Subject: Self-driving carrier for our cage carts

Hello,

Our people push cage carts of up to 1,000 kg between production and dispatch, and we want to stop that. We need an autonomous mobile robot that drives under a cart, couples to it and takes it away. We would buy 40 a year.

The carts stay as they are. Their underside is 590 mm above the floor. Four pins, 15 mm thick and 30 mm long, point down from it on a rectangle of 556 x 416 mm, the long side in the direction of travel. There is 750 mm clear between the legs, and the robot may be 1,100 mm long. On level floors the cart should travel at least 20 mm clear of the ground, raised within 10 seconds. On routes with 5 % ramps and bevelled 10 mm door sills it may roll on its castors.

Carts stand side by side, so the robot must leave a row sideways and turn on the spot. We want at least 1 m/s on the level with a full cart, and an eight-hour shift, with charging whenever it is idle. Floors are washed nearby: IP44. People walk everywhere, so it must suit ISO 3691-4, and it must not need the network to drive or stop.

Keep it under 220 kg, so that two of us can push a dead one aside. One fitter should be able to change the battery without stripping the covers.

We know you as a sheet-metal and machining shop. At this volume we won't pay for moulds or press dies, and you have told us that two fitters will build them all. We are aiming at a build cost of 32,000 euros each.

Regards,
Plant logistics

The designer's answer:

**What a tonne asks of a low robot**

The pins' tips hang 560 mm above the floor, so everything must pass below that. I expect the robot to weigh 170 to 190 kg and calculate with 190. Lifting the cart then puts 1,190 x 9.81 / 4 = 2.9 kN on each wheel. Drawing it up the ramp, with 6 % rolling resistance for poor castors, takes 11.7 kN x 0.11 = 1,280 N. An empty robot with a friction of 0.4 grips with only 750 N. So when it tows, the deck must push up and borrow about 200 kg of the cart, which gives 1,530 N.

**Getting out of a row sideways**

Two driven wheels with castors turn on the spot but cannot leave sideways. Mecanum wheels can, but small rollers would carry 2.9 kN almost singly and meet the sills. I choose four driven and steered wheels, 608 mm apart lengthwise and 470 mm across. At 90° the robot goes sideways; at 52° it spins. Steering to ±95°, with hard stops at ±98°, covers both, so the cables need no slip rings.

The tyres are 200 x 60 mm polyurethane. With their rounded edges they sweep a ball of about 102 mm radius, inside arches of 110 mm. The ramp needs 32 N m a wheel. The bought 85 mm motor gives 1.3 N m, so it gets a 25:1 planetary reducer: 1.3 x 25 x 0.87 = 28 N m rated, 55 peak. The ramp is therefore 1.15 times the rating, which only a short ramp allows. At 120 rpm the wheel runs at 1.26 m/s. Motor and reducer sit in a turned 6061 housing that is also the spindle, with a 2 N m brake behind it. The rim runs round the spindle on two 61820 bearings.

Turning a loaded wheel at standstill takes about 0.7 x 2.9 kN x 60 mm / 4 = 30 N m. A 150 W gearmotor of 80:1 drives a 24-tooth pinion on a 60-tooth gear, 200:1 in all. The motor side gives 0.48 x 200 x 0.7 = 67 N m; I rate the axis at the gearbox's 50. The pinion runs in its own bronze bush, because the gearbox shaft should carry torque only.

The knuckle is 15 mm S460MC, laser-cut and bent. A sideways skid at 0.7 bends it with about 565 N m. On the 64 mm left beside the cable groove that is 235 MPa, and the curve raises it to about 280 on the inside of the bend. An off-centre load takes it higher, 50 mm to about 330, and plain S355 would yield at 355. S460MC yields at 460, 1.4 times that stress. It can be bent to 1.5 times its thickness, 22.5 mm inside, and the knuckle has 25. I still want this part tested.

**Keeping four wheels on the floor**

A rigid frame would lift a driven wheel on any uneven floor, and a rocking axle would cross the battery's place at the front, or its socket's leads at the rear. Each steering head instead slides on two 20 mm rods under two springs, eight in all, each of 94 N/mm. The tonne moves the robot 9,810 / 752 = 13 mm, to 12 below its nominal height. That leaves 23 mm under the skirts and 8 mm of travel.

**Lifting without filling the middle**

A scissor folded to 10° would need 9.81 kN / tan 10° = 56 kN, and would sit where the electronics go. Four ball screws, 20 x 5, stand at the sides instead. Four servos would need four drives and synchronising; the cost aim settles it for one 400 W servo with a 10:1 gearbox and one belt round all four. Each screw takes 2.45 kN x 5 mm / (2π x 0.9) = 2.2 N m. Four of them pull the belt with 250 N, or 265 with the deck's weight and friction, and it bears 450. The load turns a screw back with 1.9 N m, so each has its own 3.2 N m brake, and no standing load hangs on the belt.

The screws should only push. Each nut floats on a rubber pad, and four 25 mm posts in plain bushings take the cart's pull. The lift frame is welded steel box section. A deck fitting's 2.45 kN acts 143 mm from the screw, and gives about 48 MPa in the 80 x 40 x 3 rail at its boss holes.

The stroke is 75 mm: 34 reach the cart and take up its pins, 12 go into the springs, 4 are kept for the upper limit switch, rubber pads and tyres, and 25 raise the cart.

Each deck fitting has a 52 mm cone that leads the pin into an 18 mm bore, where it stands 22 mm deep. I estimate that a drawn cart rises some 17 mm on a ramp's foot and a sill together, so it stays coupled. The lift holds its push by motor current and follows. Two sliding collars close the gap under the deck to hands.

**Frame and covers without tooling**

The frame is a bent tub of 5 mm 5052 aluminium with a 10 mm shelf, welded to side boxes and walls, under a screwed 8 mm top plate. I put it at about 37 kg. The same sheet in steel would weigh some 107 kg and break the 220 kg limit.

At 40 a year nearly all the metal pieces are cut, bent, turned, milled or sawn. Gear guards and lamp housings are printed in PA12, because their shapes would otherwise need moulds or long milling. Covers are 2 mm sheet with rolled corners. Foam seals close wheel wells, covers and lids. Two filtered fans move 20 m³/h, which carries off 100 W at 15 K.

**Power, cables and stopping**

The 51.2 V, 40 Ah battery is a 22 kg drawer. It slides in through the front bay onto a floating socket, and out again once four door screws and the front scanner's plug are undone. Each wheel's 11 mm cable rises through the hollow steering gear, where it only twists.

Two lidars look out under the deck. Four low scanners see a standing leg and a person lying down. The fields of all six and two stop buttons go straight to a safety controller, so stopping needs neither computer nor network. A key switch opens the wheel brakes for pushing.

**Building and servicing it**

The frame is welded, drilled and fitted with its power gear first. Wheel drives and steering heads are built on the bench and slid in from the sides, then held by their rods. Screws, belt and electronics follow from above, then top plate, lift frame, covers and deck; the battery goes in last. The drives' fuses and the boards lie under two access panels, the front one reached through the deck's hatch.

**Check against the brief**

- Cart of 1,000 kg: met by the lift, 12 kN rated against about 10.2 with the deck's own weight. Bearing ratings are to be checked against data sheets before ordering.
- Clear of the floor by 20 mm: met with the load in the middle, 25. A load centre 50 mm to one side lowers the castors there by 4 to 5 mm and uses up the margin. Beyond that the 20 mm are missed, which stays open until the buyer says how unevenly carts are loaded. For each further 50 mm the stroke must grow by 5, and the collars' reach with it, as they overlap by only 3 mm at the top. Raised in 10 s: met, 75 / 16 = 4.7 s.
- Under the cart: missed on all but very even floors. The robot is 556 mm high over the fittings, but the lower limit switch stops the deck 2 mm above its buffers. Only 2 mm remain under the pins, about 1 when the springs stand unloaded, so floors at the pick-up places must be very even. The fittings must sink into the deck, and the stroke and the collars' reach grow by as much; how far, those floors have to show. The collars then have to be laid out anew, as the outer one already ends 3 mm under the deck plate and the inner one 3 mm above the service lid.
- Between the legs: met, 664 mm over the side scanners and 675 over the wheels as they steer, of 750. Length: met, 970 mm of 1,100 with the antenna.
- Sideways and on the spot: met, but the narrow track holds sideways travel to 0.3 m/s.
- 1 m/s on the level: met, 1.26, and 6 % of 11.7 kN takes 18 N m a wheel of the 28 rated.
- Ramp: not shown. 32 N m a wheel is above the 28 rated, so the motors' heat has to be worked out once the buyer gives the ramps' length. Nor is the friction of 0.4 shown for a washed floor; with less, the deck's push and the long field must grow. Sills: to be tested. At 16 mm/s the lift takes 0.6 s to follow 10 mm, and the borrowed grip can go meanwhile, so the speed over them has to be worked out. They need a run-up; I don't promise a start against one with the full load lifted.
- Stopping: four brakes give 2.0 kN, so 0.47 m on the level with the cart lifted. A drawn cart going down a ramp has less grip and needs about 1 m from full speed, beyond the 0.8 m field that serves with the deck down. Under that field it would have to go down below 0.9 m/s, and no safety device holds that limit. So with the deck up the field reaches 1.35 m: 1.0, 0.13 for response, and 0.2 in hand for the scanners' error, as on the level. That stop lasts 1.6 s, so with the deck up the brakes close after 1.7 s instead of 0.7. Any sooner, they would lock the wheels and keep the lift from following the cart, and grip would be lost. Neighbours in a row stand inside the long field, so up to 0.3 m/s one of 0.15 m all round the cart lets it out. Stop and response leave 0.07 of that for the scanners' error, not 0.2, so a wider field or a marked hazard zone must be settled before release. ISO 3691-4: to be tested.
- Eight hours: to be tested. 2,048 Wh allow 256 W on average, of which the 24 V loads alone can take 211, so heavy shifts will lean on idle charging, through contacts in the rear bay. How much they need has to be worked out from the buyer's routes.
- Driving and stopping without the network: met, all computing is on board.
- IP44: to be tested.
- Under 220 kg: met by estimate, 190, to be weighed.
- Battery change by one fitter, covers on: met, with four screws and the front scanner's plug to undo. The door then moves over to the new pack, with four more screws and the isolator's two leads.
- Pushing a dead robot: to be tested without a cart, missed with a cart up. The brakes open from a rescue battery if need be, but the deck can't be lowered without power, so a cart that is up stays up. Then 1,190 kg have to be pushed, so the lift's belt needs a hand crank that slips the lift brakes and can be worked with a cart on top. On pulleys of 35 mm radius that pulls the belt with up to 4 x 3.2 N m / 35 mm = 366 N of its 450, so the brakes' real torque must be checked. Where the crank grips, and how a hand reaches it under the cart, has to be worked out too.
- 32,000 euros: not costed. One lift motor, no tooling and bought drives serve it, but parts and hours must be priced before release.
- Two fitters for all 40: not shown until the hours for one robot are counted.

The model that follows doesn't have the crank, the lower fittings or more stroke for uneven carts. The crank and the fittings hold up its release, and so do the field for leaving a row, the pricing and, until the buyer has answered, the stroke.

design.py (build123d, millimetres) builds the pieces and their assembly, and ends with product, the parts list, where each made piece names the folder of its shop programs. Its other words: bodies: what moves as one, the first standing still; joins: how the copies of a body hold; joints: a tree, each at 0 in the pose drawn; stops: copies that meet at the end of a range; couples: gears, screws, belts and cables; rolls: how it runs on the floor; springs: their two ends; cables: drawn only; order: each copy with the way it comes from, and how far; show: about six seconds of the product at work; along: threaded on before the wire is fixed; carries: the load of its use; yearly: how many are made in a year; spec: the ratings, loads, sizes and flows of such a product; drives: what moves each axis; tools: tool points with their payload. Part 1 of 5:

FILE: design.py
"""Four-wheel-steered plant carrier with a lifting deck. X is forward, Y left, Z up."""

import math
from functools import cache

from build123d import *


# ---------------------------------------------------------------- directions and patterns
UP, DOWN, AHEAD, ASTERN, LEFT, RIGHT = (0, 0, 1), (0, 0, -1), (1, 0, 0), (-1, 0, 0), (0, 1, 0), (0, -1, 0)
PITCH = {3: 0.5, 4: 0.7, 5: 0.8, 6: 1, 8: 1.25, 10: 1.5, 12: 1, 16: 1}  # ISO coarse; M12 x 1 for sensors, M16 x 1 for sockets
CORE = {3: 2.5, 4: 3.3, 5: 4.2, 6: 5, 8: 6.8, 10: 8.5, 12: 11, 16: 15}
CLEAR = {3: 3.4, 4: 4.5, 5: 5.5, 6: 6.6, 8: 9, 10: 11}
SINK = 2.24  # ISO 10642 head, in diameters


def polar(circle, count, start=0):
    return [(circle / 2 * math.cos(a), circle / 2 * math.sin(a)) for a in (math.radians(start + 360 * k / count) for k in range(count))]


def four(x, y, about=(0, 0)):
    return [(about[0] + i * x, about[1] + j * y) for j in (-1, 1) for i in (-1, 1)]


def moved(points, by):
    return [(x + by[0], y + by[1]) for x, y in points]


# ---------------------------------------------------------------- outside
LENGTH, WIDTH, HEIGHT, CORNER_R = 950, 580, 550, 60
END, SIDE = LENGTH / 2, WIDTH / 2
WHEEL_X, WHEEL_Y, TYRE_D, TYRE_W = 304, 235, 200, 60
AXLE_Z, ARCH_R, ARCH_TOP = TYRE_D / 2, 110, 214  # the arches clear a steered tyre on its bump stop
SKIN, LAP = 2, 20
SKIRT_Z, PANEL_Z, NOSE_Z, SEAM_Z, SEAM, BAND_Z, BAND_TOP = 35, 92, 250, 369, 3, 426, 457
KINK_X = (140, 238)  # the white panel's lower edge climbs between these
TAIL_RISE = 13  # behind the rear arch, panel and skirt end this much higher
BAND_LOW, BAND_END = 318, 140
WINDOW_X, WINDOW_Y, WINDOW_Z, WINDOW_TOP, WINDOW_R = 385, 222, 328, 380, 7
BAY_Y, CHEEK_R, CHEEK_X, STOP_NOTCH_Z = 106, 20, 431, 315  # the front bay repeats the rear one
# Four low scanners, one amidships on each skirt and one in each bay, see a standing leg and a person who lies on the floor.
SCANNER_R, SCANNER_FLANGE, SCANNER_HEAD, SIDE_SCANNER_Z = 22, (76, 18), 30, 78  # each looks out 24 under its flange's middle
REAR_SCANNER_Z, FRONT_SCANNER_Z = 193, 171
SCANNER_EARS, SCANNER_HOLE = [(-30, 0), (30, 0)], 12
FOOT_Y, FOOT_SCREW = 88, (97, 78)  # the skirts' feet in the bays
SKIRT_FEET = [(s * FOOT_SCREW[0], FOOT_SCREW[1]) for s in (-1, 1)]
STRIP_SCREW_Z, LAMP_SCREW_X, STRIP_SCREW_Y = 388, 389, 150
STRIP_DIP, DIP_X, DIP_Y = 6, 412, 210  # the strip's top edge steps down round each corner
BAND_STUDS = [(x, 355) for x in (-330, 0, 330)] + [(x, 400) for x in (-130, 130)]  # x, z
SKIRT_STUDS = [(-130, 102), (100, 102), (248, 260), (400, 260)]  # x, z
TAIL_STUDS = [(-150, 115), (-210, 115)]  # y, z
SKIRT_SCREWS, SIDE_SCANNER_SCREWS = [(-120, 78), (120, 78)], moved(SCANNER_EARS, (0, SIDE_SCANNER_Z))  # x, z
BAND_SCREWS_X, BAND_SCREW_Y = (-300, 0, 300), 30
LAMP_Z, LAMP_ARM, LAMP_CHORD = (328, 396), 33, 30  # lamp housing
LAMP_BOARD, LAMP_HOLES, LAMP_MID = (58, 26), [(-24, 0), (24, 0)], 354

DECK_R, DECK_LOW, DECK_T, DECK_CHAMFER, RIM_T = 50, 485, 8, 1.5, 3
DECK_UNDER = HEIGHT - DECK_T
HATCH_X, HATCH, HATCH_R, HATCH_T, HATCH_PLAY, LEDGE = 199, (408, 390), 40, 2, 0.4, 24
GASKET_T, GASKET_SET = 1.5, 1  # hatch, lid and access panels squeeze their gaskets by a third
LEDGE_Z, DECK_POCKET_X, DECK_POCKET, DECK_POCKET_DEPTH = HEIGHT - HATCH_T - GASKET_SET, -152, (240, 340), 4  # the pocket in the underside saves weight
HATCH_SCREWS = four(150, 183, (HATCH_X, 0)) + four(192, 75, (HATCH_X, 0))
FITTING_X, RAIL_Y, FITTING_D, FITTING_H, FITTING_SPIGOT, CART_SENSOR_X = 278, 208, 58, 6, 40, 228
FITTING_MOUTH, FITTING_CONE = 52, 8  # the cart's pins, 15 x 30, find their sockets from 18 aside
# They stand 22 deep in the parallel bore. A cart rises 7.4 at the foot of a 5 % ramp, and 10 on a sill
FITTING_BORE, SEAT_Z, FITTING_STEM, FITTING_END, FITTING_FLOAT = 18, -31, 23, -36, 0.5
FITTINGS, CART_SENSORS = four(FITTING_X, RAIL_Y), four(CART_SENSOR_X, RAIL_Y)
FASCIA_Z, FASCIA_DEPTH = 517, 26  # what looks out of the deck's rear face
DECK_CAMERA_Y, CAMERA = -2, (124, 29)
DISPLAY_Y, DISPLAY = 142, (140, 40)
SOCKET_PLATE_Y, SOCKET_PLATE, SOCKET_D = -114, (92, 44), 16
SOCKETS, SOCKET_SCREWS = [(-18, 6), (4, -4)], four(40, 16)
RIM_SCREW, RADIO_AT = (-209, 495), (228, 521)  # y, z
RADIO_OUT, ANTENNA = 20, (8, 92)  # the antenna is folded over to the left, under the deck's top
FASCIA_SCREW = 47.5  # half the pitch of the M4 holes behind camera and display
# Two collars slide in each other over the whole stroke, and keep hands from under the lift frame.
# The deck's rim and bracket pass collar and lidars at 26 or more: ISO 13854 asks 25 for a finger.
COLLAR_X, COLLAR_Y, COLLAR_R, COLLAR_T, COLLAR_GAP = 418, 248, 102, 2, 4
COLLAR_GROOVE, COLLAR_SUNK = 2.5, 1  # a routed groove holds each collar's shape and place while it is welded
COLLAR_TOP, DECK_COLLAR_LOW, DRAIN_X, DRAIN = DECK_UNDER - 3, 461, 260, (20, 3)
DECK_LEADS = [(DISPLAY_Y, FASCIA_Z), (DECK_CAMERA_Y, FASCIA_Z)] + [(SOCKET_PLATE_Y - u, FASCIA_Z + v) for u, v in SOCKETS]  # y, z
# The deck's leads cross both collars inside the deck plate, bedded in sealant in channels: no edge that moves comes within 4 of them.
CHANNEL_X, CHANNEL_W, CHANNEL_DEPTH, CHANNELS_Y = (-440, -386), 14, 5.5, [DISPLAY_Y - 4] + [y for y, _ in DECK_LEADS[1:]]
BAND_DRAIN_Y = 80  # notches in the band's top edge let water off the top plate

# ---------------------------------------------------------------- frame
WALL, WALL_R, FLANGE = 5, 8, 40
FLOOR_Z, TUB_Y, FRAME_X, FRAME_Y, CROSS_X, BOX_Z, LIP_TOP = 40, 122, 420, 284, 185, 53, 95
SHELF_Z, SHELF_T, TOP_Z, TOP_T = 244, 10, 455, 8
SHELF_UNDER, TOP_UNDER = SHELF_Z - SHELF_T, TOP_Z - TOP_T
WELL_R, PINION_WELL_R = 70, 25  # the knuckle clears the well up to 27 of travel
SHELF_WINDOW, BOX_HOLE, WING_Y = (200, 190), 40, 282
LID, LID_T, TRUNK_AT, TRUNK_HOLE = (356, 486), 2, (0, -112), 20
LID_Z = TOP_Z + GASKET_SET
LID_TOP = LID_Z + LID_T
LID_SCREWS = four(171, 232) + four(171, 116) + four(85, 232) + [(-171, 0), (171, 0), (0, -232), (0, 232)]
ACCESS_AT, ACCESS, ACCESS_LAP = (79, 0), (126, 324), 14  # the front panel, over the fuses, comes out through the deck's hatch
ACCESS_SCREWS, ACCESS_Z = four(56, 155, ACCESS_AT) + four(56, 52, ACCESS_AT), LID_TOP + GASKET_SET
END_FLANGE_Y, CROSS_FLANGE_Y = 205, 165
END_NUTS = [(FRAME_X - 22, y) for y in (-185, 0, 185)]
CROSS_NUTS = [(CROSS_X - 27, y) for y in (-145, 0, 145)]
TOP_SCREWS = [(s * x, s * y) for s in (1, -1) for x, y in END_NUTS + CROSS_NUTS]
CLINCH_HOLE = {3: 4.25, 4: 5.45, 5: 6.45, 6: 8.75}
BAY_X, BAY_T, BAY_PANEL_Y = FRAME_X + WALL, 2, 145
BAY_FACE = BAY_X + BAY_T
BAY_SCREWS = [(y, z) for y in (-135, 135) for z in (140, 400)] + [(-90, 252), (90, 252)]

# ---------------------------------------------------------------- seals against splash and grit, drawn free
WELL_SEAL_T, BOX_SEAL_T, CORNER_SEAL_T, WIPER_T = 5, 25, 10, 2
COVER_SEAL_T = SHELF_T + WELL_SEAL_T  # it covers the edges of shelf and well seals alike
SEAL_SQUEEZE, BOX_SEAL_SQUEEZE, WIPE, CORNER_SEAL_Y, LIP_X, WIPER_D = 1.3, 4, 0.4, 170, 160, 58

# ---------------------------------------------------------------- wheel drive: z runs outward from the tyre's middle
RIM_D, RIM_IN, RIM_OUT, WEB_Z = 160, -32, 30, 24
COVER_T, COVER_CHAMFER, RIM_CIRCLE = 5, 2, 142
COVER_SCREWS, RETAINER_SCREWS, HUB_PLATE_SCREWS = polar(RIM_CIRCLE, 4, 20), polar(RIM_CIRCLE, 4, 65), polar(RIM_CIRCLE, 6, 5)
HUB_BORE, HUB_OD, HUB_W = 100, 125, 13  # bearing 61820
SPINDLE_END, SPINDLE_PLAY, HUB_SHOULDER, HUB_PLATE_D = 18, 0.03, 119, 154
HUB_BEARINGS_Z = (RIM_IN, SPINDLE_END - HUB_W)
RETAINER_T, HOUSING_D, HOUSING_IN, SHIELD_T = 4, 114, -46, 4
STATOR_D, STATOR_Z, ROTOR_D, ROTOR_BORE, ROTOR_Z = 85, (-42, -16), 53, 22, (-38, -20)
REDUCER_D, REDUCER_IN, REDUCER_RATIO, REDUCER_FLANGE_T, HUB_PILOT = 80, -8, 25, 5, 20
REDUCER_SCREWS, HUB_SCREWS, DRIVE_SCREWS, BRAKE_SCREWS = polar(90, 6), polar(38, 6), polar(100, 6), polar(48, 3, 30)
ROTOR_JOURNAL, ROTOR_SEAT, ROTOR_BEARING_W = 12, 21, 5  # bearing 6801, clearance C3
ROTOR_BEARINGS_Z = (STATOR_Z[1], -52)
SHAFT_D, SHAFT_FLAT, SHAFT_Z = 8, 3.2, (-85, 4)
SHIELD_BACK, BRAKE_T, LEG_BORE = -54, 20, 70
LEG_IN = HOUSING_IN - SHIELD_T
KNUCKLE_T, KNUCKLE_R, KNUCKLE_W, LEG_D = 15, 25, 76, 124  # a loaded wheel that skids sideways strains the bend to 280 MPa
LEG_OUT = LEG_IN - KNUCKLE_T
CAP_T, CAP_D, CAP_FLOOR, CAP_END, CAP_RECESS, CAP_CABLE_Z, CAP_CABLE_D = 8, 78, -92, -101, 36, -83, 16
CAP_FLAT, GLAND_PITCH, GLAND_ROOM, GLAND_ROOM_DEPTH = 37.5, 1.5, 28, 3  # cable gland M16 x 1.5
WHEEL_CABLE_D = 11  # screened torsion cable: 3 x 1.5 mm2 and 15 thin cores, 28 mm2 of the 61 inside its jacket
ENCODER_BOARD_D, ENCODER_HOLES, BOARD_T = 56, [(-22, 0), (22, 0)], 1.6
LEAD_HOLES = polar(62, 18)[3:7]  # three phases of 1.5 mm2, and the thermistor's pair
ROTOR_PRESS, HUB_PRESS = 0.01, 0.04
# The rotor's rear bearing floats in the end shield, on a wave washer that preloads both bearings.
ROTOR_SLIP, WAVE_ROOM = 0.02, 0.8
WAVE_BORE, WAVE_D, WAVE_T, WAVE_FREE, WAVES = 17, 20.6, 0.25, 1.4, 3

# ---------------------------------------------------------------- steering and suspension: about the steering axis, +y inboard
KNUCKLE_TOP, KINGPIN_PILOT, KINGPIN_BORE, NECK_D, NECK_TOP = 225, 30, 22, 30, 284
GROOVE_W, GROOVE_Z = 12, 213  # the wheel's cable lies in the knuckle's top, over a floor that parts it from the tyre
GROOVE_KNEE, GROOVE_SLOPE = 32, 20  # inboard the floor falls away, so that the cable clears the shelf on the bump stop
NOTCH_Y, NOTCH_TOP = 24, 232  # room in the gear's hub for the cable's bend
MODULE, GEAR_TEETH, PINION_TEETH, BACKLASH = 1.5, 60, 24, 0.1
GEAR_Z, PINION_Z, PINION_TOP, PINION_HUB = (229, 242), (229, 242), 266, 24
PINION_AT, PINION_TURN = (0, MODULE * (GEAR_TEETH + PINION_TEETH) / 2), 180 / PINION_TEETH
RING_BORE, RING_D, RING_RELIEF, RING_Z = 35, 95, 68, (243, 258)  # crossed roller ring RU66
RING_THREADS, RING_SCREWS, RING_SINK = polar(45, 8), polar(83, 8, 22.5), 4.4
KINGPIN_SCREWS = RING_THREADS[:2] + RING_THREADS[3:]  # the cable takes the place of the eighth; a skid pulls one with 2.5 kN
PLATE_Z = (256, 271)
PINION_BUSH_D, PINION_PLAY, PILOT_H = 30, 0.04, 3
CAM_D, CAM_Z, CAM_ARM, CAM_LUG, TRACK_W, TRACK_TOP = 56, (RING_Z[1], 263), 30, 13, 14, 264  # the end stop's lug, and its track in the module plate
CAM_SCREWS, CAM_RELIEF = RING_THREADS[1::2], 0.5  # the lug's underside is relieved where it passes over the bearing's outer ring
GUARD_R, GUARD_PINION_R, GUARD_T, GUARD_LUG_T, GUARD_SCREWS = 50, 23, 2.2, 4, [(-42, 40), (42, 40)]
OUTBOARD = FRAME_Y - WHEEL_Y  # shelf, guard and module plate end here
CLAMP_AT, CLAMP_Z = (-46, 92), 410  # grips the wheel's cable
GEARMOTOR_SCREWS, GEARMOTOR_PILOT, GEARMOTOR_FLANGE_T, GEARMOTOR_TOP = polar(70, 4, 45), 40, 8, 405
OUTPUT_D, KEY_W, KEYWAY_TO, SET_SCREW_Z = 12, 4, 7.8, 249  # key DIN 6885 4 x 4
STEER_ENCODER_SCREWS, STEER_ENCODER_T = [(-24, 0), (24, 0)], 10
STEER_RANGE, BUMP, DROOP = 98, 20, 2  # the controller steers to 95, short of the stops
RODS, ROD_D, ROD_PLAY, DAMPER_AT, DAMPER_LOW = [(-80, 0), (80, 0)], 20, 0.06, (58, 62), 335
BUSH_D, BUSH_FLANGE, BUSH_TOP, STOP_RING_T = 30, 48, 330, PLATE_Z[0] - SHELF_Z - DROOP
# Eight springs of 94 N/mm bear the robot, empty or loaded, clear of both stop rings. The tonne sinks it by 12:
# 23 are left under the skirts, and 8 of travel, which 1.5 times the loaded weight uses up.
SPRING_WIRE, SPRING_D, SPRING_COILS, SPRING_FITTED, SPRING_FREE = 8, 50, 6, 110, 112.5
SPRING_Z = PLATE_Z[1] + 4

# ---------------------------------------------------------------- lift
STROKE, LEAD = 75, 5  # less the limit switches' 4, the springs' 12 and 34 to take up the cart's pins, the tonne rises 25
BALL_SCREWS, POSTS = four(135, RAIL_Y), four(WHEEL_X, 75)
SUPPORT_SCREWS, SUPPORT_D, SUPPORT_T, JOURNAL_D = polar(53, 2, 60) + polar(53, 2, 120), 42, 10, 15  # flanged thrust bearing ZKLFA1563
SUPPORT_W, SUPPORT_FLANGE, SUPPORT_FLATS, SUPPORT_RING_D = 25, 63, 45, 28
PULLEY_Z, BELT_Z, BELT_T, BELT_PITCH = (262, 294), (265.5, 290.5), 2, 5
SCREW_TEETH, MOTOR_TEETH, IDLER_D = 44, 30, 40  # the belt bears 450 N; it pulls 265 with the tonne, and 450 at the drive's peak
LIFT_MOTOR_AT, MOTOR_PLATE_T = (0, -218), 8
IDLERS, MOTOR_PLATE_SLOTS, LIFT_MOTOR_SCREWS = [(-52, 18), (52, 18)], four(86, 28), polar(52, 4, 45)
NUT_Z, NUT_D, NUT_FLANGE, NUT_SCREWS = 315, 36, 58, polar(47, 4, 45)  # ball nut 20 x 5
# Each nut lines itself up with its screw: it bears on a rubber pad, and floats 0.8 each way on four shoulder screws.
# The tonne presses a pad with 1.8 MPa, by 0.6; a seat that tilts by 1 in 350 then cocks the nut with only 4 N m.
PAD_T, PAD_BORE, SHOULDER_D, SHOULDER_THREAD = 4, 38, 5, 8
LIFT_TUBE_D, LIFT_TUBE_Z, LIFT_TUBE_TOP, LIFT_FOOT, FOOT_FLAT = 46, NUT_Z + PAD_T, 460, 18, 3
BOSS_Z, BOSS_D, BOSS_GRIP, BOSS_BORE, DECK_BOSS_D, DECK_BOSS_H = 505, 25, 25, 17, 32, 50
# Each screw has its own brake, so the belt holds no standing load: the tonne turns a screw back with 1.9 N m.
LIFT_BRAKE_D, LIFT_BRAKE_T, BRAKE_MOUNT_T, LIFT_BRAKE_SCREWS, TAIL_D, TAIL_FLAT = 71, 19, 12, polar(64, 3, 30), 12, 5
NUT_TOP, WASHER_D, WASHER_T = NUT_Z + 41, 28, 4
SCREW_TOP = NUT_TOP + STROKE
LIFT_BORE, LIFT_BORE_END = WASHER_D + 2, SCREW_TOP + 11
MOTOR_HUB_D, MOTOR_SET_SCREW_Z = 28, 258
POST_D, POST_PLAY, POST_LOW, GUIDE_D, GUIDE_SCREWS = 25, 0.05, 310, 40, polar(51, 4, 45)
BUFFER_D, BUFFER_T, BUFFER_WASHER_T = 38, 3, 3  # the stalled drive and the tonne squeeze the buffers by 1.3; nothing else meets before 2
POST_TOP = BOSS_Z - BUFFER_WASHER_T
TUBE_W, TUBE_H, TUBE_WALL, TUBE_R, RAIL_X = 40, 30, 3, 6, 330
RAIL_H, SENSOR_LEAD_Z, SENSOR_HOLE = 80, 496, 16  # under the tonne the rails bear 48 MPa, and tilt a lift tube by 1 in 2300
TUBE_Z, WELD_CHAMFER = DECK_UNDER - TUBE_H / 2, 3  # the bosses' upper welds lie in chamfers and are dressed flush
LIMIT_SWITCHES = [(RAIL_Y, NUT_Z - 8), (RAIL_Y, NUT_Z - 2 + STROKE)]  # y, z in a cross wall

# ---------------------------------------------------------------- electrics
# The battery is a drawer: it slides in through the front bay onto its socket, and its door carries the isolator.
BATTERY, BATTERY_Z, BATTERY_SPACER = (600, 152, 170), FLOOR_Z + WALL, 70
BATTERY_FRONT = BAY_FACE - BATTERY_SPACER
BATTERY_REAR, BATTERY_SCREWS = BATTERY_FRONT - BATTERY[0], four(58, 65, (0, 130))
DOOR_Y, DOOR_Z, DOOR_SCREWS, DOOR_HANDLE_AT = 102, (37, 116, 232), four(93, 40, (0, 175)), (0, 216)
DOCK_Z, DOCK_FLANGE_T, DOCK_NOSE, DOCK_BACK, DOCK_SCREWS = 130, 6, (104, 28, 18), (104, 22, 16), [(-62, 0), (62, 0)]
DOCK_X = BATTERY_REAR - DOCK_FLANGE_T
DRIVES, DRIVE_FEET = four(WHEEL_X, 62), four(64, 40)
TRAY, TRAY_T, MOUNT_H, MOUNTS = (280, 320), 4, 15, four(125, 145)
TRAY_Z, TRAY_WINDOW = SHELF_Z + MOUNT_H + TRAY_T, (80, 100)
COMPUTER_AT, COMPUTER_FEET = (-62, -85), four(45, 61)
SWITCH_AT, SWITCH_FEET = (62, -112), [(-46, 0), (46, 0)]
IMU_AT, IMU_FEET = (-62, 144), [(-19, 0), (19, 0)]
SAFETY_AT, SAFETY_FEET, SAFETY_H = (72, -45), [(-56, 0), (56, 0)], 45
SAFETY_PLUGS = {
    "board": (-40, 13), "contactor 1": (-24, 13), "left scanner": (-8, 13), "contactor 2": (8, 13), "front scanner": (24, 13), "front lidar": (40, 13),
    "rear stop": (-40, -13), "rear lidar": (-24, -13), "rear scanner": (-8, -13), "right scanner": (8, -13), "front stop": (40, -13)}
BOARD, BOARD_HOLES, STANDOFF_H = (110, 130), four(50, 60), 9
CONTROLLER_AT, DISTRIBUTION_AT = (-62, 62), (62, 62)
BOARD_Z, BOARD_R = TRAY_Z + STANDOFF_H, 3
CONTROLLER_PLUGS = {
    "supply": (-36, 55), "release": (-22, 55), "rescue": (-10, 55), "battery": (4, 55), "lower limit": (19, 55), "upper limit": (34, 55),
    "rear left lamp": (-47, 42), "imu": (-47, 27), "start": (-47, 11), "status": (-47, -3), "rear right lamp": (-47, -16), "bus": (-47, -36),
    "front left lamp": (47, 40), "left fan": (47, 8), "right fan": (47, -6), "front right lamp": (47, -20),
    "computer": (-28, -55), "link": (-12, -55), "switch": (4, -55), "safety": (26, -55)}
BUS_PLUGS = {"plus": (0, 50), "minus": (0, -46), "precharge": (-30, 48)}
BUS_OUTLETS = {"rear left": (-40, -16), "rear right": (-20, -16), "lift": (0, -16), "front right": (20, -16), "front left": (40, -16)}
FUSE_RISE, LAMP_PLUG, ENCODER_PLUG = 22, (0, -4), (0, 17)
CONTACTORS, CONTACTOR_FEET = [(20, 135), (125, 135)], [(0, -27), (0, 27)]  # x, z on the tub's left wall
FUSE_AT, FUSE_FEET = (90, 190), [(-52, 0), (52, 0)]
FUSE_BLOCK_AT, FUSE_BLOCK_FEET = (72, 138), [(0, -29), (0, 29)]
CONVERTER_AT, CONVERTER_FEET = (-95, 150), four(62, 36)
LIFT_DRIVE_AT, LIFT_DRIVE_FEET = (105, 160), four(30, 52)  # x, z on the tub's right wall
POWER_WAY, LIFT_WAY, CHARGE_WAY, SCANNER_WAY = (0, 196), (90, -156), (-388, -62), (392, 97)
SHELF_WAYS = [(POWER_WAY, (150, 48)), (LIFT_WAY, (50, 24)), (CHARGE_WAY, (20, 54)), (SCANNER_WAY, (20, 20))]
LIDARS, LIDAR_SCREWS = [(-420, -235), (420, 235)], [(-14, 14), (14, -14)]
HUB_Y, HUB_FEET = -10, [(-44, 0), (44, 0)]
FANS, FAN_SCREWS = [(-40, 296), (40, 296)], four(25, 25)  # y, z on the front bay panel
FRONT_CAMERA_AT, ISOLATOR_AT, RELEASE_AT, RESCUE_AT = (0, 341), (0, 90), (-50, 385), (-10, 385)

# ---------------------------------------------------------------- rear bay: y, z
STOP_AT, START_AT, STATUS_AT, BUTTON_HOLE = (50, 378), (4, 378), (42, 414), 22.5
HANDLE_AT, HANDLE_PITCH = (-28, 290), 96
CHARGE_AT, CHARGE_SCREWS = (2, 100), [(0, -35), (0, 35)]
CHARGE_LEADS = [(-61, 372), (-80, 372)]
# The fans' air crosses the body and leaves here, through 3700 mm2: 20 m3/h take 100 W away at 15 K.
VENT_AT, VENT_SLOT, VENT_PITCH, VENT_SLOTS = (48, 309), (76, 4.5), 7, 11
FILTER, FILTER_T, FILTER_SCREWS = (92, 92), 10, four(41.25, 41.25)  # the holes of a 92 mm fan


# ================================================================ features that many pieces share
def at(points, normal):
    """Places on a face, with z pointing out of it."""
    across = (0, 1, 0) if normal[0] else (1, 0, 0)
    return [Location(Plane(origin=p, x_dir=across, z_dir=normal)) for p in points]


def on_z(points, z, normal=UP):
    return at([(x, y, z) for x, y in points], normal)


def on_x(points, x, normal):
    return at([(x, y, z) for y, z in points], normal)


def on_y(points, y, normal):
    return at([(x, y, z) for x, z in points], normal)


def half_section(*points):
    """The sketch of a round piece from (diameter, z) or (diameter, z, chamfer) corners."""
    flat, corners = [Vector(p[0] / 2, p[1]) for p in points], []
    for k, p in enumerate(points):
        here = flat[k]
        corners += [here + (other - here).normalized() * p[2] for other in (flat[k - 1], flat[(k + 1) % len(flat)])] if len(p) > 2 else [here]
    return Plane.XZ * Face(Wire.make_polygon(corners))


def turn(*points, mode=Mode.ADD):
    revolve(half_section(*points), Axis.Z, mode=mode)


def point_of(d):
    """How far a 118 degree drill's point runs ahead of its full diameter."""
    return d / 2 / math.tan(math.radians(59))


def cut_round(places, *points):
    tool = Solid.revolve(half_section(*points), 360, Axis.Z)
    add([place * tool for place in places], mode=Mode.SUBTRACT)


def holes(places, d, depth):
    cut_round(places, (0, 0), (d, 0), (d, -depth), (0, -depth))


def tapped(places, d, depth):
    """Blind threads, drilled two and a half pitches deeper than they are tapped."""
    core, low = CORE[d], depth + 2.5 * PITCH[d]
    cut_round(places, (0, 0), (d, 0), (d, -depth), (core, -depth), (core, -low), (0, -low - point_of(core)))


def countersunk(places, d, depth):
    cut_round(places, (0, 0), (SINK * d, 0), (CLEAR[d], -(SINK * d - CLEAR[d]) / 2), (CLEAR[d], -depth), (0, -depth))


def block(x, y, z, mode=Mode.ADD):
    """A box between pairs of coordinates."""
    with Locations((min(x), min(y), min(z))):
        Box(abs(x[1] - x[0]), abs(y[1] - y[0]), abs(z[1] - z[0]), align=Align.MIN, mode=mode)


def pegs(places, d, height):
    with Locations(*places):
        Cylinder(d / 2, height, align=(Align.CENTER, Align.CENTER, Align.MIN))


def outline(*points):
    """A sketch from (u, v) or (u, v, radius) corners."""
    flat, edges, ends = [Vector(p[0], p[1]) for p in points], [], []
    for k, p in enumerate(points):
        here = flat[k]
        a, b = (flat[k - 1] - here).normalized(), (flat[(k + 1) % len(flat)] - here).normalized()
        r, half = p[2] if len(p) > 2 else 0, math.radians(a.get_angle(b)) / 2
        ends.append((here + a * (r / math.tan(half)), here + (a + b).normalized() * (r / math.sin(half) - r), here + b * (r / math.tan(half))) if r else (here, None, here))
    for k, (first, middle, last) in enumerate(ends):
        edges += [Edge.make_three_point_arc(first, middle, last)] if middle is not None else []
        following = ends[(k + 1) % len(ends)][0]
        edges += [Edge.make_line(last, following)] if (following - last).length > 1e-6 else []
    face = Face(Wire(edges))
    return face if face.normal_at().Z > 0 else -face


def rounded(u, v, r):
    """A sketch of a rectangle between pairs of coordinates, with round corners."""
    return outline((u[0], v[0], r), (u[1], v[0], r), (u[1], v[1], r), (u[0], v[1], r))


def around(centre, size, r):
    return rounded((centre[0] - size[0] / 2, centre[0] + size[0] / 2), (centre[1] - size[1] / 2, centre[1] + size[1] / 2), r)


def sheet_section(t, *points):
    """The section of a bent sheet. Its one face runs through the points, each with that face's radius, and the metal lies to the left."""
    flat, other = [Vector(p[0], p[1]) for p in points], []
    ways = [(b - a).normalized() for a, b in zip(flat, flat[1:])]
    for k, p in enumerate(points):
        a, b = ways[max(k - 1, 0)], ways[min(k, len(ways) - 1)]
        shift = Vector(-a.Y - b.Y, a.X + b.X) * (t / (1 + a.dot(b)))
        other.append((p[0] + shift.X, p[1] + shift.Y, p[2] - math.copysign(t, a.cross(b).Z) if len(p) > 2 else 0))
    return outline(*points, *other[::-1])


def along_x(sketch, x0, x1, mode=Mode.ADD):
    """Extrudes a sketch drawn in y and z."""
    extrude(Plane.YZ.offset(x0) * sketch, amount=abs(x1 - x0), dir=(math.copysign(1, x1 - x0), 0, 0), mode=mode)


def along_y(sketch, y0, y1, mode=Mode.ADD):
    """Extrudes a sketch drawn in x and z."""
    extrude(Plane.XZ.offset(-y0) * sketch, amount=abs(y1 - y0), dir=(0, math.copysign(1, y1 - y0), 0), mode=mode)


def along_z(sketch, z0, z1, mode=Mode.ADD):
    extrude(Plane.XY.offset(z0) * sketch, amount=abs(z1 - z0), dir=(0, 0, math.copysign(1, z1 - z0)), mode=mode)


CUT = Mode.SUBTRACT


# ================================================================ covers, drawn for the right side
def cheek(end, inset, back):
    """The corners of a cover's plan at one end, from the side round into the bay."""
    return [(end * (END - inset), inset - SIDE, CORNER_R - inset), (end * (END - inset), -BAY_Y - inset, CHEEK_R - inset), (end * back, -BAY_Y - inset)]


def skirt_end(end):
    """The same for a skirt, which ends in a foot on the bay panel."""
    corner, bay, _ = cheek(end, SKIN, 0)
    return [corner, bay, (end * (BAY_FACE + SKIN), bay[1], SKIN), (end * (BAY_FACE + SKIN), -FOOT_Y)]


def arch(x):
    return outline((x - ARCH_R, 0), (x + ARCH_R, 0), (x + ARCH_R, ARCH_TOP, ARCH_R), (x - ARCH_R, ARCH_TOP, ARCH_R))


def corner_window(end, inset, z, r):
    """Cuts a window that wraps a corner: one cut square to the side, one square to the end."""
    for cut, near, far, depth in ((along_y, end * (WINDOW_X + inset), end * LENGTH, (-WIDTH, CORNER_R - SIDE)), (along_x, -WINDOW_Y - inset, -WIDTH, (end * (END - CORNER_R), end * LENGTH))):
        cut(outline((near, z[0], r), (far, z[0]), (far, z[1]), (near, z[1], r)), *depth, CUT)


def side_panel(left):
    with BuildPart() as panel:
        along_z(sheet_section(SKIN, *cheek(-1, 0, CHEEK_X)[::-1], *cheek(1, 0, CHEEK_X)), PANEL_Z, SEAM_Z)
        along_y(outline((0, 0), (LENGTH, 0), (LENGTH, NOSE_Z), (KINK_X[1], NOSE_Z, 6), (KINK_X[0], PANEL_Z, 25), (0, PANEL_Z)), -WIDTH, 0, CUT)
        block((-LENGTH, -WHEEL_X), (-WIDTH, 0), (0, PANEL_Z + TAIL_RISE), CUT)
        along_y(arch(-WHEEL_X), -WIDTH, -WHEEL_Y, CUT)
        for end in (-1, 1):
            corner_window(end, 0, (WINDOW_Z, HEIGHT), WINDOW_R)
        holes(on_y([p for p in BAND_STUDS if p[1] < SEAM_Z] + SKIRT_STUDS, -SIDE, RIGHT) + on_x(TAIL_STUDS, -END, ASTERN), 4, SKIN)
        if left:
            block((CHEEK_R - END, 0), (-BAND_END, 0), (STOP_NOTCH_Z, HEIGHT), CUT)  # room for a hand at the stop button
            mirror(about=Plane.XZ, mode=Mode.REPLACE)
    return panel.part


def make_right_panel():
    return side_panel(False)


def make_left_panel():
    return side_panel(True)


def strip_screws(inset=0):
    """The small screws over the lamps, then those beside the bays."""
    ends = lambda y: [p for end in (-1, 1) for p in on_x([(-y, STRIP_SCREW_Z)], end * (END - inset), (end, 0, 0))]
    return on_y([(end * LAMP_SCREW_X, STRIP_SCREW_Z) for end in (-1, 1)], inset - SIDE, RIGHT) + ends(WINDOW_Y), ends(STRIP_SCREW_Y)


def band_screws(inset=SKIN):
    z = TOP_Z - TOP_T / 2
    return on_y([(x, z) for x in BAND_SCREWS_X], inset - SIDE, RIGHT) + [p for end in (-1, 1) for p in on_x([(-BAND_SCREW_Y, z)], end * (END - inset), (end, 0, 0))]


def make_upper_strip():
    with BuildPart() as strip:
        along_z(sheet_section(SKIN, *cheek(-1, 0, END - CHEEK_R - 8)[::-1], *cheek(1, 0, END - CHEEK_R - 8)), SEAM_Z + SEAM, BAND_Z)
        for end in (-1, 1):
            corner_window(end, 0, (0, WINDOW_TOP), WINDOW_R)
            block((end * DIP_X, end * LENGTH), (-WIDTH, -DIP_Y), (BAND_Z - STRIP_DIP, HEIGHT), CUT)
        holes(sum(strip_screws(), []), CLEAR[3], SKIN)
        holes(on_y([p for p in BAND_STUDS if p[1] > SEAM_Z], -SIDE, RIGHT), 4, SKIN)
    return strip.part


def make_band():
    x, y, r = END - SKIN, SKIN - SIDE, CORNER_R - SKIN
    with BuildPart() as band:
        along_z(sheet_section(SKIN, (-x, -0.3), (-x, y, r), (x, y, r), (x, -0.3)), BAND_LOW, BAND_TOP)
        along_x(outline((-BAND_END, 0), (10, 0), (10, BAND_Z + 0.5), (-BAND_END, BAND_Z + 0.5, 4)), -END, END, CUT)
        for end in (-1, 1):
            corner_window(end, 6, (WINDOW_Z + 7, WINDOW_TOP - 7), 1.5)
        for cut, spot, depth in ((along_y, -DRAIN_X, (-WIDTH, 0)), (along_y, DRAIN_X, (-WIDTH, 0)), (along_x, -BAND_DRAIN_Y, (-END, END))):
            cut(rounded((spot - DRAIN[0] / 2, spot + DRAIN[0] / 2), (BAND_TOP - DRAIN[1], HEIGHT), 2), *depth, CUT)
        lamp_screws, bay_screws = strip_screws(SKIN)
        holes(lamp_screws, CLEAR[3], SKIN)
        holes(bay_screws, CLINCH_HOLE[3], SKIN)
        holes(on_y(BAND_STUDS, y, RIGHT) + band_screws(), CLEAR[4], SKIN)
    return band.part


def foot_screw(end):
    return on_x([(-FOOT_SCREW[0], FOOT_SCREW[1])], end * (BAY_FACE + SKIN), (end, 0, 0))


def main_skirt(left):
    sill, top, y = PANEL_Z + LAP, NOSE_Z + LAP, SKIN - SIDE
    with BuildPart() as skirt:
        along_z(sheet_section(SKIN, (ARCH_R - WHEEL_X + 1, y), *skirt_end(1)), SKIRT_Z, top)
        along_y(outline((-END, sill), (KINK_X[0] - 12, sill, 10), (KINK_X[1] - 12, top, 10), (KINK_X[1] + 12, top), (KINK_X[1] + 12, HEIGHT), (-END, HEIGHT)), -WIDTH, -WHEEL_Y, CUT)
        along_y(arch(WHEEL_X), -WIDTH, -WHEEL_Y, CUT)
        block((0, END), (-BAND_END, 0), (NOSE_Z - 0.5, HEIGHT), CUT)
        block((0, CHEEK_X + 6), (-BAND_END, 0), (sill, HEIGHT), CUT)
        holes(on_y([(0, SIDE_SCANNER_Z)], y, RIGHT), SCANNER_HOLE, SKIN)
        holes(on_y(SKIRT_STUDS + SKIRT_SCREWS + SIDE_SCANNER_SCREWS, y, RIGHT) + foot_screw(1), CLEAR[4], SKIN)
        if left:
            mirror(about=Plane.XZ, mode=Mode.REPLACE)
    return skirt.part


def make_right_skirt():
    return main_skirt(False)


def make_left_skirt():
    return main_skirt(True)


def tail_skirt(left):
    with BuildPart() as skirt:
        along_z(sheet_section(SKIN, *skirt_end(-1)[::-1], (-WHEEL_X - ARCH_R, SKIN - SIDE)), SKIRT_Z + TAIL_RISE, PANEL_Z + TAIL_RISE + LAP)
        holes(on_x(TAIL_STUDS, SKIN - END, ASTERN) + foot_screw(-1), CLEAR[4], SKIN)
        if left:
            mirror(about=Plane.XZ, mode=Mode.REPLACE)
    return skirt.part


def make_right_tail_skirt():
    return tail_skirt(False)


def make_left_tail_skirt():
    return tail_skirt(True)


def make_corner_lens():
    """Drawn about the centre of the front right corner; upside down it serves the front left."""
    gap = 0.4
    x, y = WINDOW_X + gap - END + CORNER_R, SIDE - CORNER_R - WINDOW_Y - gap
    low, top, r = WINDOW_Z + gap, WINDOW_TOP - gap, WINDOW_R - gap
    with BuildPart() as lens:
        along_z(sheet_section(SKIN, (x, -CORNER_R), (CORNER_R, -CORNER_R, CORNER_R), (CORNER_R, y)), low, top)
        fillet([e for e in lens.edges() if abs(e.length - SKIN) < 0.01 and (e.center().X < x + 0.01 or e.center().Y > y - 0.01)], r)
    return lens.part


def make_lamp_housing():
    """Drawn about the centre of the front right corner, and even about its diagonal."""
    r, arm_t = CORNER_R - 2 * SKIN, 10
    back, chord = r - arm_t, LAMP_CHORD * math.sqrt(2)
    with BuildPart() as housing:
        along_z(outline((-LAMP_ARM, -r), (r, -r, r + 0.5), (r, LAMP_ARM), (back, LAMP_ARM), (back, back - chord), (chord - back, -back), (-LAMP_ARM, -back)), *LAMP_Z)
        wall = lamp_board_place()
        extrude(wall * around((0, 0), (LAMP_BOARD[0] - 20, LAMP_BOARD[1] + 8), 6), amount=r, mode=CUT)  # the lamp's chamber
        for along in (END - CORNER_R - LAMP_SCREW_X, SIDE - CORNER_R - WINDOW_Y):
            holes(on_y([(-along, STRIP_SCREW_Z)], -r, RIGHT) + on_x([(along, STRIP_SCREW_Z)], r, AHEAD), 2.3, arm_t)
        holes([wall * Pos(*p) * Rot(180, 0, 0) for p in LAMP_HOLES], 2.3, 9)
    return housing.part


def lamp_board_place():
    """The lamp board's top face, against the back of its housing."""
    way = Vector(1, -1, 0).normalized()
    return Location(Plane(origin=way * LAMP_CHORD + Vector(0, 0, LAMP_MID), x_dir=(1, 1, 0), z_dir=way))


def bay_panel(front):
    """Drawn with its outer face toward -x; the front one is turned round."""
    face, back = -BAY_FACE, -BAY_X
    drill = lambda points, d: holes(on_x(points, face, ASTERN), d, BAY_T)
    with BuildPart() as panel:
        along_x(rounded((-BAY_PANEL_Y, BAY_PANEL_Y), (SKIRT_Z, TOP_UNDER - 1), 6), face, back)
        drill(BAY_SCREWS, CLEAR[5])
        drill(SKIRT_FEET, CLINCH_HOLE[4])
        drill([STOP_AT], BUTTON_HOLE)
        if front:
            along_x(rounded((-BATTERY[1] / 2 - 4, BATTERY[1] / 2 + 4), (BATTERY_Z - 2, BATTERY_Z + BATTERY[2] + 7), 3), face, back, CUT)
            drill(DOOR_SCREWS, CLINCH_HOLE[5])
            drill([RELEASE_AT], BUTTON_HOLE)
            drill([RESCUE_AT], SOCKET_D)
            drill([FRONT_CAMERA_AT], 14)
            drill(moved([(-FASCIA_SCREW, 0), (FASCIA_SCREW, 0)], FRONT_CAMERA_AT) + [p for fan in FANS for p in moved(FAN_SCREWS[::3], fan)], CLEAR[4])
            for y, z in FANS:
                for rise, length in ((-21, 32), (-14, 46), (-7, 54), (0, 56), (7, 54), (14, 46), (21, 32)):
                    along_x(around((y, z + rise), (length, 4.5), 2.25), face, back, CUT)
        else:
            drill([START_AT], BUTTON_HOLE)
            drill([STATUS_AT] + CHARGE_LEADS, 12)
            drill(moved([(0, -HANDLE_PITCH / 2), (0, HANDLE_PITCH / 2)], HANDLE_AT) + moved(CHARGE_SCREWS, CHARGE_AT), CLEAR[5])
            drill([(0, REAR_SCANNER_Z)], SCANNER_HOLE)
            drill(moved(SCANNER_EARS, (0, REAR_SCANNER_Z)), CLINCH_HOLE[4])
            drill(moved(FILTER_SCREWS, VENT_AT), CLEAR[4])
            for k in range(VENT_SLOTS):
                along_x(around((VENT_AT[0], VENT_AT[1] + (k - VENT_SLOTS // 2) * VENT_PITCH), VENT_SLOT, VENT_SLOT[1] / 2), face, back, CUT)
    return panel.part


def make_rear_bay_panel():
    return bay_panel(False)


def make_front_bay_panel():
    return bay_panel(True)


def door_handle_screws():
    return moved([(-HANDLE_PITCH / 2, 0), (HANDLE_PITCH / 2, 0)], DOOR_HANDLE_AT)


def make_battery_door():
    """Drawn like the bay panels. It passes between the covers' cheeks and, lower down, between the skirts' feet."""
    face, (low, step, top) = -BAY_FACE - BAY_T, DOOR_Z
    side = [(FOOT_Y - 2, low, 4), (FOOT_Y - 2, step, 3), (DOOR_Y, step, 4), (DOOR_Y, top, 6)]
    with BuildPart() as door:
        along_x(outline(*side, *[(-y, z, r) for y, z, r in side[::-1]]), face, -BAY_FACE)
        for points, d in ((DOOR_SCREWS + door_handle_screws(), CLEAR[5]), (BATTERY_SCREWS, CLEAR[8]), ([ISOLATOR_AT], BUTTON_HOLE),
                          ([(0, FRONT_SCANNER_Z)], SCANNER_HOLE), (moved(SCANNER_EARS, (0, FRONT_SCANNER_Z)), CLINCH_HOLE[4])):
            holes(on_x(points, face, ASTERN), d, BAY_T)
    return door.part


# ================================================================ deck
def hoop(t, x, y, r):
    """The section of a rolled hoop, with its welded seam at the front."""
    return sheet_section(t, (x, 0.1), (x, y, r), (-x, y, r), (-x, -y, r), (x, -y, r), (x, -0.1))


DECK_COLLAR_INSET = COLLAR_T + COLLAR_GAP


def collar_line(inset, aside=0):
    """The middle line of a collar's wall, or a line beside it."""
    by = inset + COLLAR_T / 2 - aside
    return around((0, 0), (2 * (COLLAR_X - by), 2 * (COLLAR_Y - by)), COLLAR_R - by)


def collar_groove(inset):
    return Face(collar_line(inset, COLLAR_GROOVE / 2).outer_wire(), [collar_line(inset, -COLLAR_GROOVE / 2).outer_wire()])


def hatch_opening():
    return around((HATCH_X, 0), [size - 2 * LEDGE for size in HATCH], HATCH_R - LEDGE)


def hatch_recess():
    return around((HATCH_X, 0), [size + 2 * HATCH_PLAY for size in HATCH], HATCH_R + HATCH_PLAY)


def deck_blank():
    """The deck plate before its underside is routed."""
    with BuildPart() as plate:
        along_z(around((0, 0), (LENGTH, WIDTH), DECK_R), DECK_UNDER, HEIGHT)
        chamfer(plate.edges().group_by(Axis.Z)[-1], DECK_CHAMFER)
        along_z(hatch_recess(), LEDGE_Z, HEIGHT, CUT)
        along_z(hatch_opening(), DECK_UNDER, HEIGHT, CUT)
        holes(on_z(FITTINGS, HEIGHT), FITTING_SPIGOT + 2 * FITTING_FLOAT, DECK_T)
        holes(on_z(CART_SENSORS, HEIGHT), 12, DECK_T)
        holes(on_z(HATCH_SCREWS, HEIGHT), 3, DECK_T)
    return plate.part


def make_deck_plate():
    with BuildPart() as plate:
        add(deck_blank())
        along_z(collar_groove(DECK_COLLAR_INSET), DECK_UNDER, DECK_UNDER + COLLAR_SUNK, CUT)
        along_z(around((DECK_POCKET_X, 0), DECK_POCKET, 20), DECK_UNDER, DECK_UNDER + DECK_POCKET_DEPTH, CUT)
        for y in CHANNELS_Y:
            along_z(rounded(CHANNEL_X, (y - CHANNEL_W / 2, y + CHANNEL_W / 2), CHANNEL_W / 2), DECK_UNDER, DECK_UNDER + CHANNEL_DEPTH, CUT)
    return plate.part


def make_deck_rim():
    with BuildPart() as rim:
        along_z(hoop(RIM_T, END, SIDE, DECK_R), DECK_LOW, DECK_UNDER)
        for y, size in ((DECK_CAMERA_Y, CAMERA), (DISPLAY_Y, DISPLAY)):
            along_x(around((y, FASCIA_Z), [s + 1 for s in size], 4.5), -END, RIM_T - END, CUT)
        along_x(around((SOCKET_PLATE_Y + 7, FASCIA_Z + 1), (52, 36), 4.5), -END, RIM_T - END, CUT)
        holes(on_x(moved(SOCKET_SCREWS, (SOCKET_PLATE_Y, FASCIA_Z)) + [RIM_SCREW], -END, ASTERN), 3, RIM_T)
        holes(on_x([RADIO_AT], -END, ASTERN), 12.2, RIM_T)
    return rim.part


def fascia_screws(x):
    return on_x([(y + s * FASCIA_SCREW, FASCIA_Z) for y in (DECK_CAMERA_Y, DISPLAY_Y) for s in (-1, 1)], x, AHEAD)


def make_deck_bracket():
    x = FASCIA_DEPTH - END
    with BuildPart() as bracket:
        y0, y1 = DECK_CAMERA_Y - 62, DISPLAY_Y + 62
        along_x(outline((y0, FASCIA_Z - 16, 5), (y1, FASCIA_Z - 16, 5), (y1, DECK_UNDER), (y0, DECK_UNDER)), x, x + RIM_T)
        holes(fascia_screws(x + RIM_T), CLEAR[4], RIM_T)
        holes(on_x([(DECK_CAMERA_Y, FASCIA_Z), (DISPLAY_Y, FASCIA_Z)], x + RIM_T, AHEAD), 16, RIM_T)
    return bracket.part


def make_hatch_plate():
    with BuildPart() as plate:
        along_z(around((HATCH_X, 0), HATCH, HATCH_R), HEIGHT - HATCH_T, HEIGHT)
        holes(on_z([p for p in FITTINGS if p[0] > 0], HEIGHT), FITTING_D + 2, HATCH_T)
        countersunk(on_z(HATCH_SCREWS, HEIGHT), 3, HATCH_T)
    return plate.part


def make_hatch_gasket():
    top = LEDGE_Z + GASKET_T
    with BuildPart() as gasket:
        along_z(around((HATCH_X, 0), HATCH, HATCH_R), LEDGE_Z, top)
        along_z(hatch_opening(), LEDGE_Z, top, CUT)
        holes(on_z([p for p in FITTINGS if p[0] > 0], top), FITTING_D + 2, GASKET_T)
        holes(on_z(HATCH_SCREWS, top), CLEAR[3], GASKET_T)
    return gasket.part

def make_socket_plate():
    with BuildPart() as plate:
        along_z(around((0, 0), SOCKET_PLATE, 4), 0, 1.5)
        holes(on_z(SOCKETS, 1.5), SOCKET_D, 1.5)
        holes(on_z(SOCKET_SCREWS, 1.5), CLEAR[3], 1.5)
    return plate.part


def make_deck_fitting():
    """A socket for the cart's pin: a cone leads it in, and a parallel bore holds it. Its stem hands the pull to the lift frame, and its screw holds the deck down."""
    neck, stem = 1 - DECK_T, FITTING_STEM - 0.2
    with BuildPart() as fitting:
        turn((CLEAR[8], FITTING_END), (stem, FITTING_END, 1), (stem, neck), (FITTING_SPIGOT, neck, 1), (FITTING_SPIGOT, 0), (FITTING_D, 0), (FITTING_D, FITTING_H, 1.5), (FITTING_MOUTH, FITTING_H),
             (FITTING_BORE, FITTING_H - FITTING_CONE), (FITTING_BORE, SEAT_Z), (CLEAR[8], SEAT_Z))
    return fitting.part


def make_collar():
    low = TOP_Z - COLLAR_SUNK
    with BuildPart() as collar:
        along_z(hoop(COLLAR_T, COLLAR_X, COLLAR_Y, COLLAR_R), low, COLLAR_TOP)
        for x in (-DRAIN_X, DRAIN_X):
            block((x - DRAIN[0] / 2, x + DRAIN[0] / 2), (-SIDE, SIDE), (low, TOP_Z + DRAIN[1]), CUT)
    return collar.part


def make_deck_collar():
    """A notch under each channel lets a plug through; it stays above the other collar's edge."""
    inset = DECK_COLLAR_INSET
    with BuildPart() as collar:
        along_z(hoop(COLLAR_T, COLLAR_X - inset, COLLAR_Y - inset, COLLAR_R - inset), DECK_COLLAR_LOW, DECK_UNDER + COLLAR_SUNK)
        for y in CHANNELS_Y:
            along_x(rounded((y - CHANNEL_W / 2, y + CHANNEL_W / 2), (COLLAR_TOP, HEIGHT), 2), *CHANNEL_X, CUT)
    return collar.part


def make_wheel_cover():
    with BuildPart() as cover:
        turn((0, RIM_OUT), (RIM_D, RIM_OUT), (RIM_D, RIM_OUT + COVER_T, COVER_CHAMFER), (0, RIM_OUT + COVER_T))
        countersunk(on_z(COVER_SCREWS, RIM_OUT + COVER_T), 3, COVER_T)
    return cover.part


def make_tyre():
    with BuildPart() as tyre:
        r = RIM_D / 2
        revolve(Plane.XZ * outline((r, -TYRE_W / 2), (TYRE_D / 2, -TYRE_W / 2, 9), (TYRE_D / 2, TYRE_W / 2, 9), (r, TYRE_W / 2)), Axis.Z)
    return tyre.part


# ================================================================ frame
CORNERS = [Pos(x, y) * Rot(0, 0, 180 * (y > 0)) for x, y in four(WHEEL_X, WHEEL_Y)]
CORNER_NAMES = ["rear right", "front right", "rear left", "front left"]
AXLE = Pos(0, 0, AXLE_Z) * Rot(90, 0, 0)
BEND = WALL_R + WALL
BOTH = [Rot(0, 0, 0), Rot(0, 0, 180)]


def at_corners(points):
    """Points of a wheel module, in the plan of the whole robot."""
    return [tuple((corner * Pos(*p)).position)[:2] for corner in CORNERS for p in points]


def power_gear_screws():
    left = [p for c in CONTACTORS for p in moved(CONTACTOR_FEET, c)] + moved(FUSE_FEET, FUSE_AT) + moved(FUSE_BLOCK_FEET, FUSE_BLOCK_AT) + moved(CONVERTER_FEET, CONVERTER_AT)
    return left, moved(LIFT_DRIVE_FEET, LIFT_DRIVE_AT)


def make_tub():
    with BuildPart() as tub:
        along_x(sheet_section(WALL, (-TUB_Y, SHELF_UNDER), (-TUB_Y, FLOOR_Z, BEND), (TUB_Y, FLOOR_Z, BEND), (TUB_Y, SHELF_UNDER)), -FRAME_X, FRAME_X)
        left, right = power_gear_screws()
        holes(on_y(left, TUB_Y, LEFT) + on_y(right, -TUB_Y, RIGHT), 4, WALL)
        along_y(around((0, SHELF_UNDER), (90, 48), 10), TUB_Y - WALL, TUB_Y, CUT)  # way for the battery's leads
    return tub.part


def make_battery_guide():
    """Drawn for the left; its tapered end leads the battery in."""
    y, end, width = BATTERY[1] / 2 + 0.5, FRAME_X - 5, 15
    with BuildPart() as guide:
        along_z(outline((BATTERY_REAR + 10, y), (end - 30, y), (end, y + 8), (end, y + width), (BATTERY_REAR + 10, y + width)), BATTERY_Z, BATTERY_Z + WALL)
    return guide.part


def make_socket_bar():
    """Spans the tub: it carries the battery's socket, and is the drawer's end stop."""
    with BuildPart() as bar:
        block((DOCK_X - WALL, DOCK_X), (WALL - TUB_Y, TUB_Y - WALL), (DOCK_Z - 30, DOCK_Z + 30))
        along_x(around((0, DOCK_Z), (DOCK_BACK[0] + 2, DOCK_BACK[1] + 2), 4), DOCK_X - WALL, DOCK_X, CUT)
        holes(on_x(moved(DOCK_SCREWS, (0, DOCK_Z)), DOCK_X, AHEAD), CLEAR[5], WALL)
    return bar.part


def make_side_box():
    """Drawn for the right side."""
    lip, edge = SIDE - 2 * SKIN, SIDE - 2 * SKIN - BEND
    with BuildPart() as box:
        along_y(sheet_section(WALL, (-CROSS_X, SHELF_UNDER), (-CROSS_X, BOX_Z, BEND), (CROSS_X, BOX_Z, BEND), (CROSS_X, SHELF_UNDER)), -edge, -TUB_Y)
        along_x(sheet_section(WALL, (-lip, LIP_TOP), (-lip, BOX_Z, BEND), (-edge + 10, BOX_Z)), -LIP_X, LIP_X)
        holes(on_z(BALL_SCREWS[:2], BOX_Z, DOWN), BOX_HOLE, WALL)  # for the socket on the ball screws' lock nuts
        holes(on_y(SKIRT_SCREWS + SIDE_SCANNER_SCREWS, -lip, RIGHT), 4, WALL)
        holes(on_y([(0, SIDE_SCANNER_Z)], -lip, RIGHT), SCANNER_HOLE, WALL)
    return box.part


def make_end_wall():
    """Drawn for the front."""
    x = BAY_X
    with BuildPart() as wall:
        along_y(sheet_section(WALL, (x, SKIRT_Z), (x, TOP_UNDER, BEND), (x - FLANGE, TOP_UNDER)), -END_FLANGE_Y, END_FLANGE_Y)
        wing = [(END_FLANGE_Y, SKIRT_Z), (WING_Y, SKIRT_Z + 30, 10), (WING_Y, SHELF_Z + 10, 10), (END_FLANGE_Y, SHELF_Z + 60)]
        for side in (-1, 1):
            along_x(outline(*[(side * p[0], *p[1:]) for p in wing]), FRAME_X, x)
        along_x(rounded((-104, 104), (FLOOR_Z + WALL - 0.5, 224), 3), FRAME_X, x, CUT)  # the battery's way in
        along_x(rounded((-100, 100), (262, 426), 10), FRAME_X, x, CUT)
        holes(on_x([(-HANDLE_AT[0], HANDLE_AT[1] - HANDLE_PITCH / 2)], x, AHEAD), 12, WALL)  # room for a screw head
        holes(on_x(BAY_SCREWS, x, AHEAD), 5, WALL)
        holes(on_z(END_NUTS, TOP_UNDER), CLINCH_HOLE[6], WALL)
    return wall.part


def make_cross_wall():
    """Drawn for the front."""
    x, top = CROSS_X, TOP_UNDER - BEND
    with BuildPart() as wall:
        along_y(sheet_section(WALL, (x, SHELF_Z), (x, TOP_UNDER, BEND), (x - FLANGE, TOP_UNDER)), -CROSS_FLANGE_Y, CROSS_FLANGE_Y)
        along_x(outline((-270, SHELF_Z), (270, SHELF_Z), (230, top, 8), (-230, top, 8)), x - WALL, x)
        along_x(rounded((-135, 135), (278, 405), 20), x - WALL, x, CUT)  # way for the harness
        holes(on_x(LIMIT_SWITCHES, x, AHEAD), 12, WALL)
        holes(on_z(CROSS_NUTS, TOP_UNDER), CLINCH_HOLE[6], WALL)
    return wall.part


def make_shelf():
    with BuildPart() as shelf:
        block((-FRAME_X, FRAME_X), (-FRAME_Y, FRAME_Y), (SHELF_UNDER, SHELF_Z))
        for corner in CORNERS:
            along_z(corner * outline((-WELL_R, -70), (WELL_R, -70), (WELL_R, WELL_R, WELL_R), (-WELL_R, WELL_R, WELL_R)), SHELF_UNDER, SHELF_Z, CUT)
        holes(on_z(at_corners([PINION_AT]), SHELF_Z), 2 * PINION_WELL_R, SHELF_T)
        holes(on_z(at_corners(RODS), SHELF_Z), CLEAR[8], SHELF_T)
        holes(on_z(BALL_SCREWS, SHELF_Z), SUPPORT_D + 0.5, SHELF_T)
        holes(on_z([p for c in BALL_SCREWS for p in moved(SUPPORT_SCREWS, c)], SHELF_Z), CLEAR[6], SHELF_T)
        holes(on_z(MOUNTS, SHELF_Z), 5, SHELF_T)
        along_z(around((0, 0), SHELF_WINDOW, 20), SHELF_UNDER, SHELF_Z, CUT)  # the battery's leads are tied up through it
        holes(on_z(moved(MOTOR_PLATE_SLOTS, LIFT_MOTOR_AT), SHELF_Z), 6, SHELF_T)
        holes(on_z([p for c in DRIVES for p in moved(DRIVE_FEET, c)], SHELF_Z), 4, SHELF_T)
        along_z(around(LIFT_MOTOR_AT, (66, 76), 4), SHELF_UNDER, SHELF_Z, CUT)
        for centre, size in SHELF_WAYS:
            along_z(around(centre, size, 8), SHELF_UNDER, SHELF_Z, CUT)
    return shelf.part
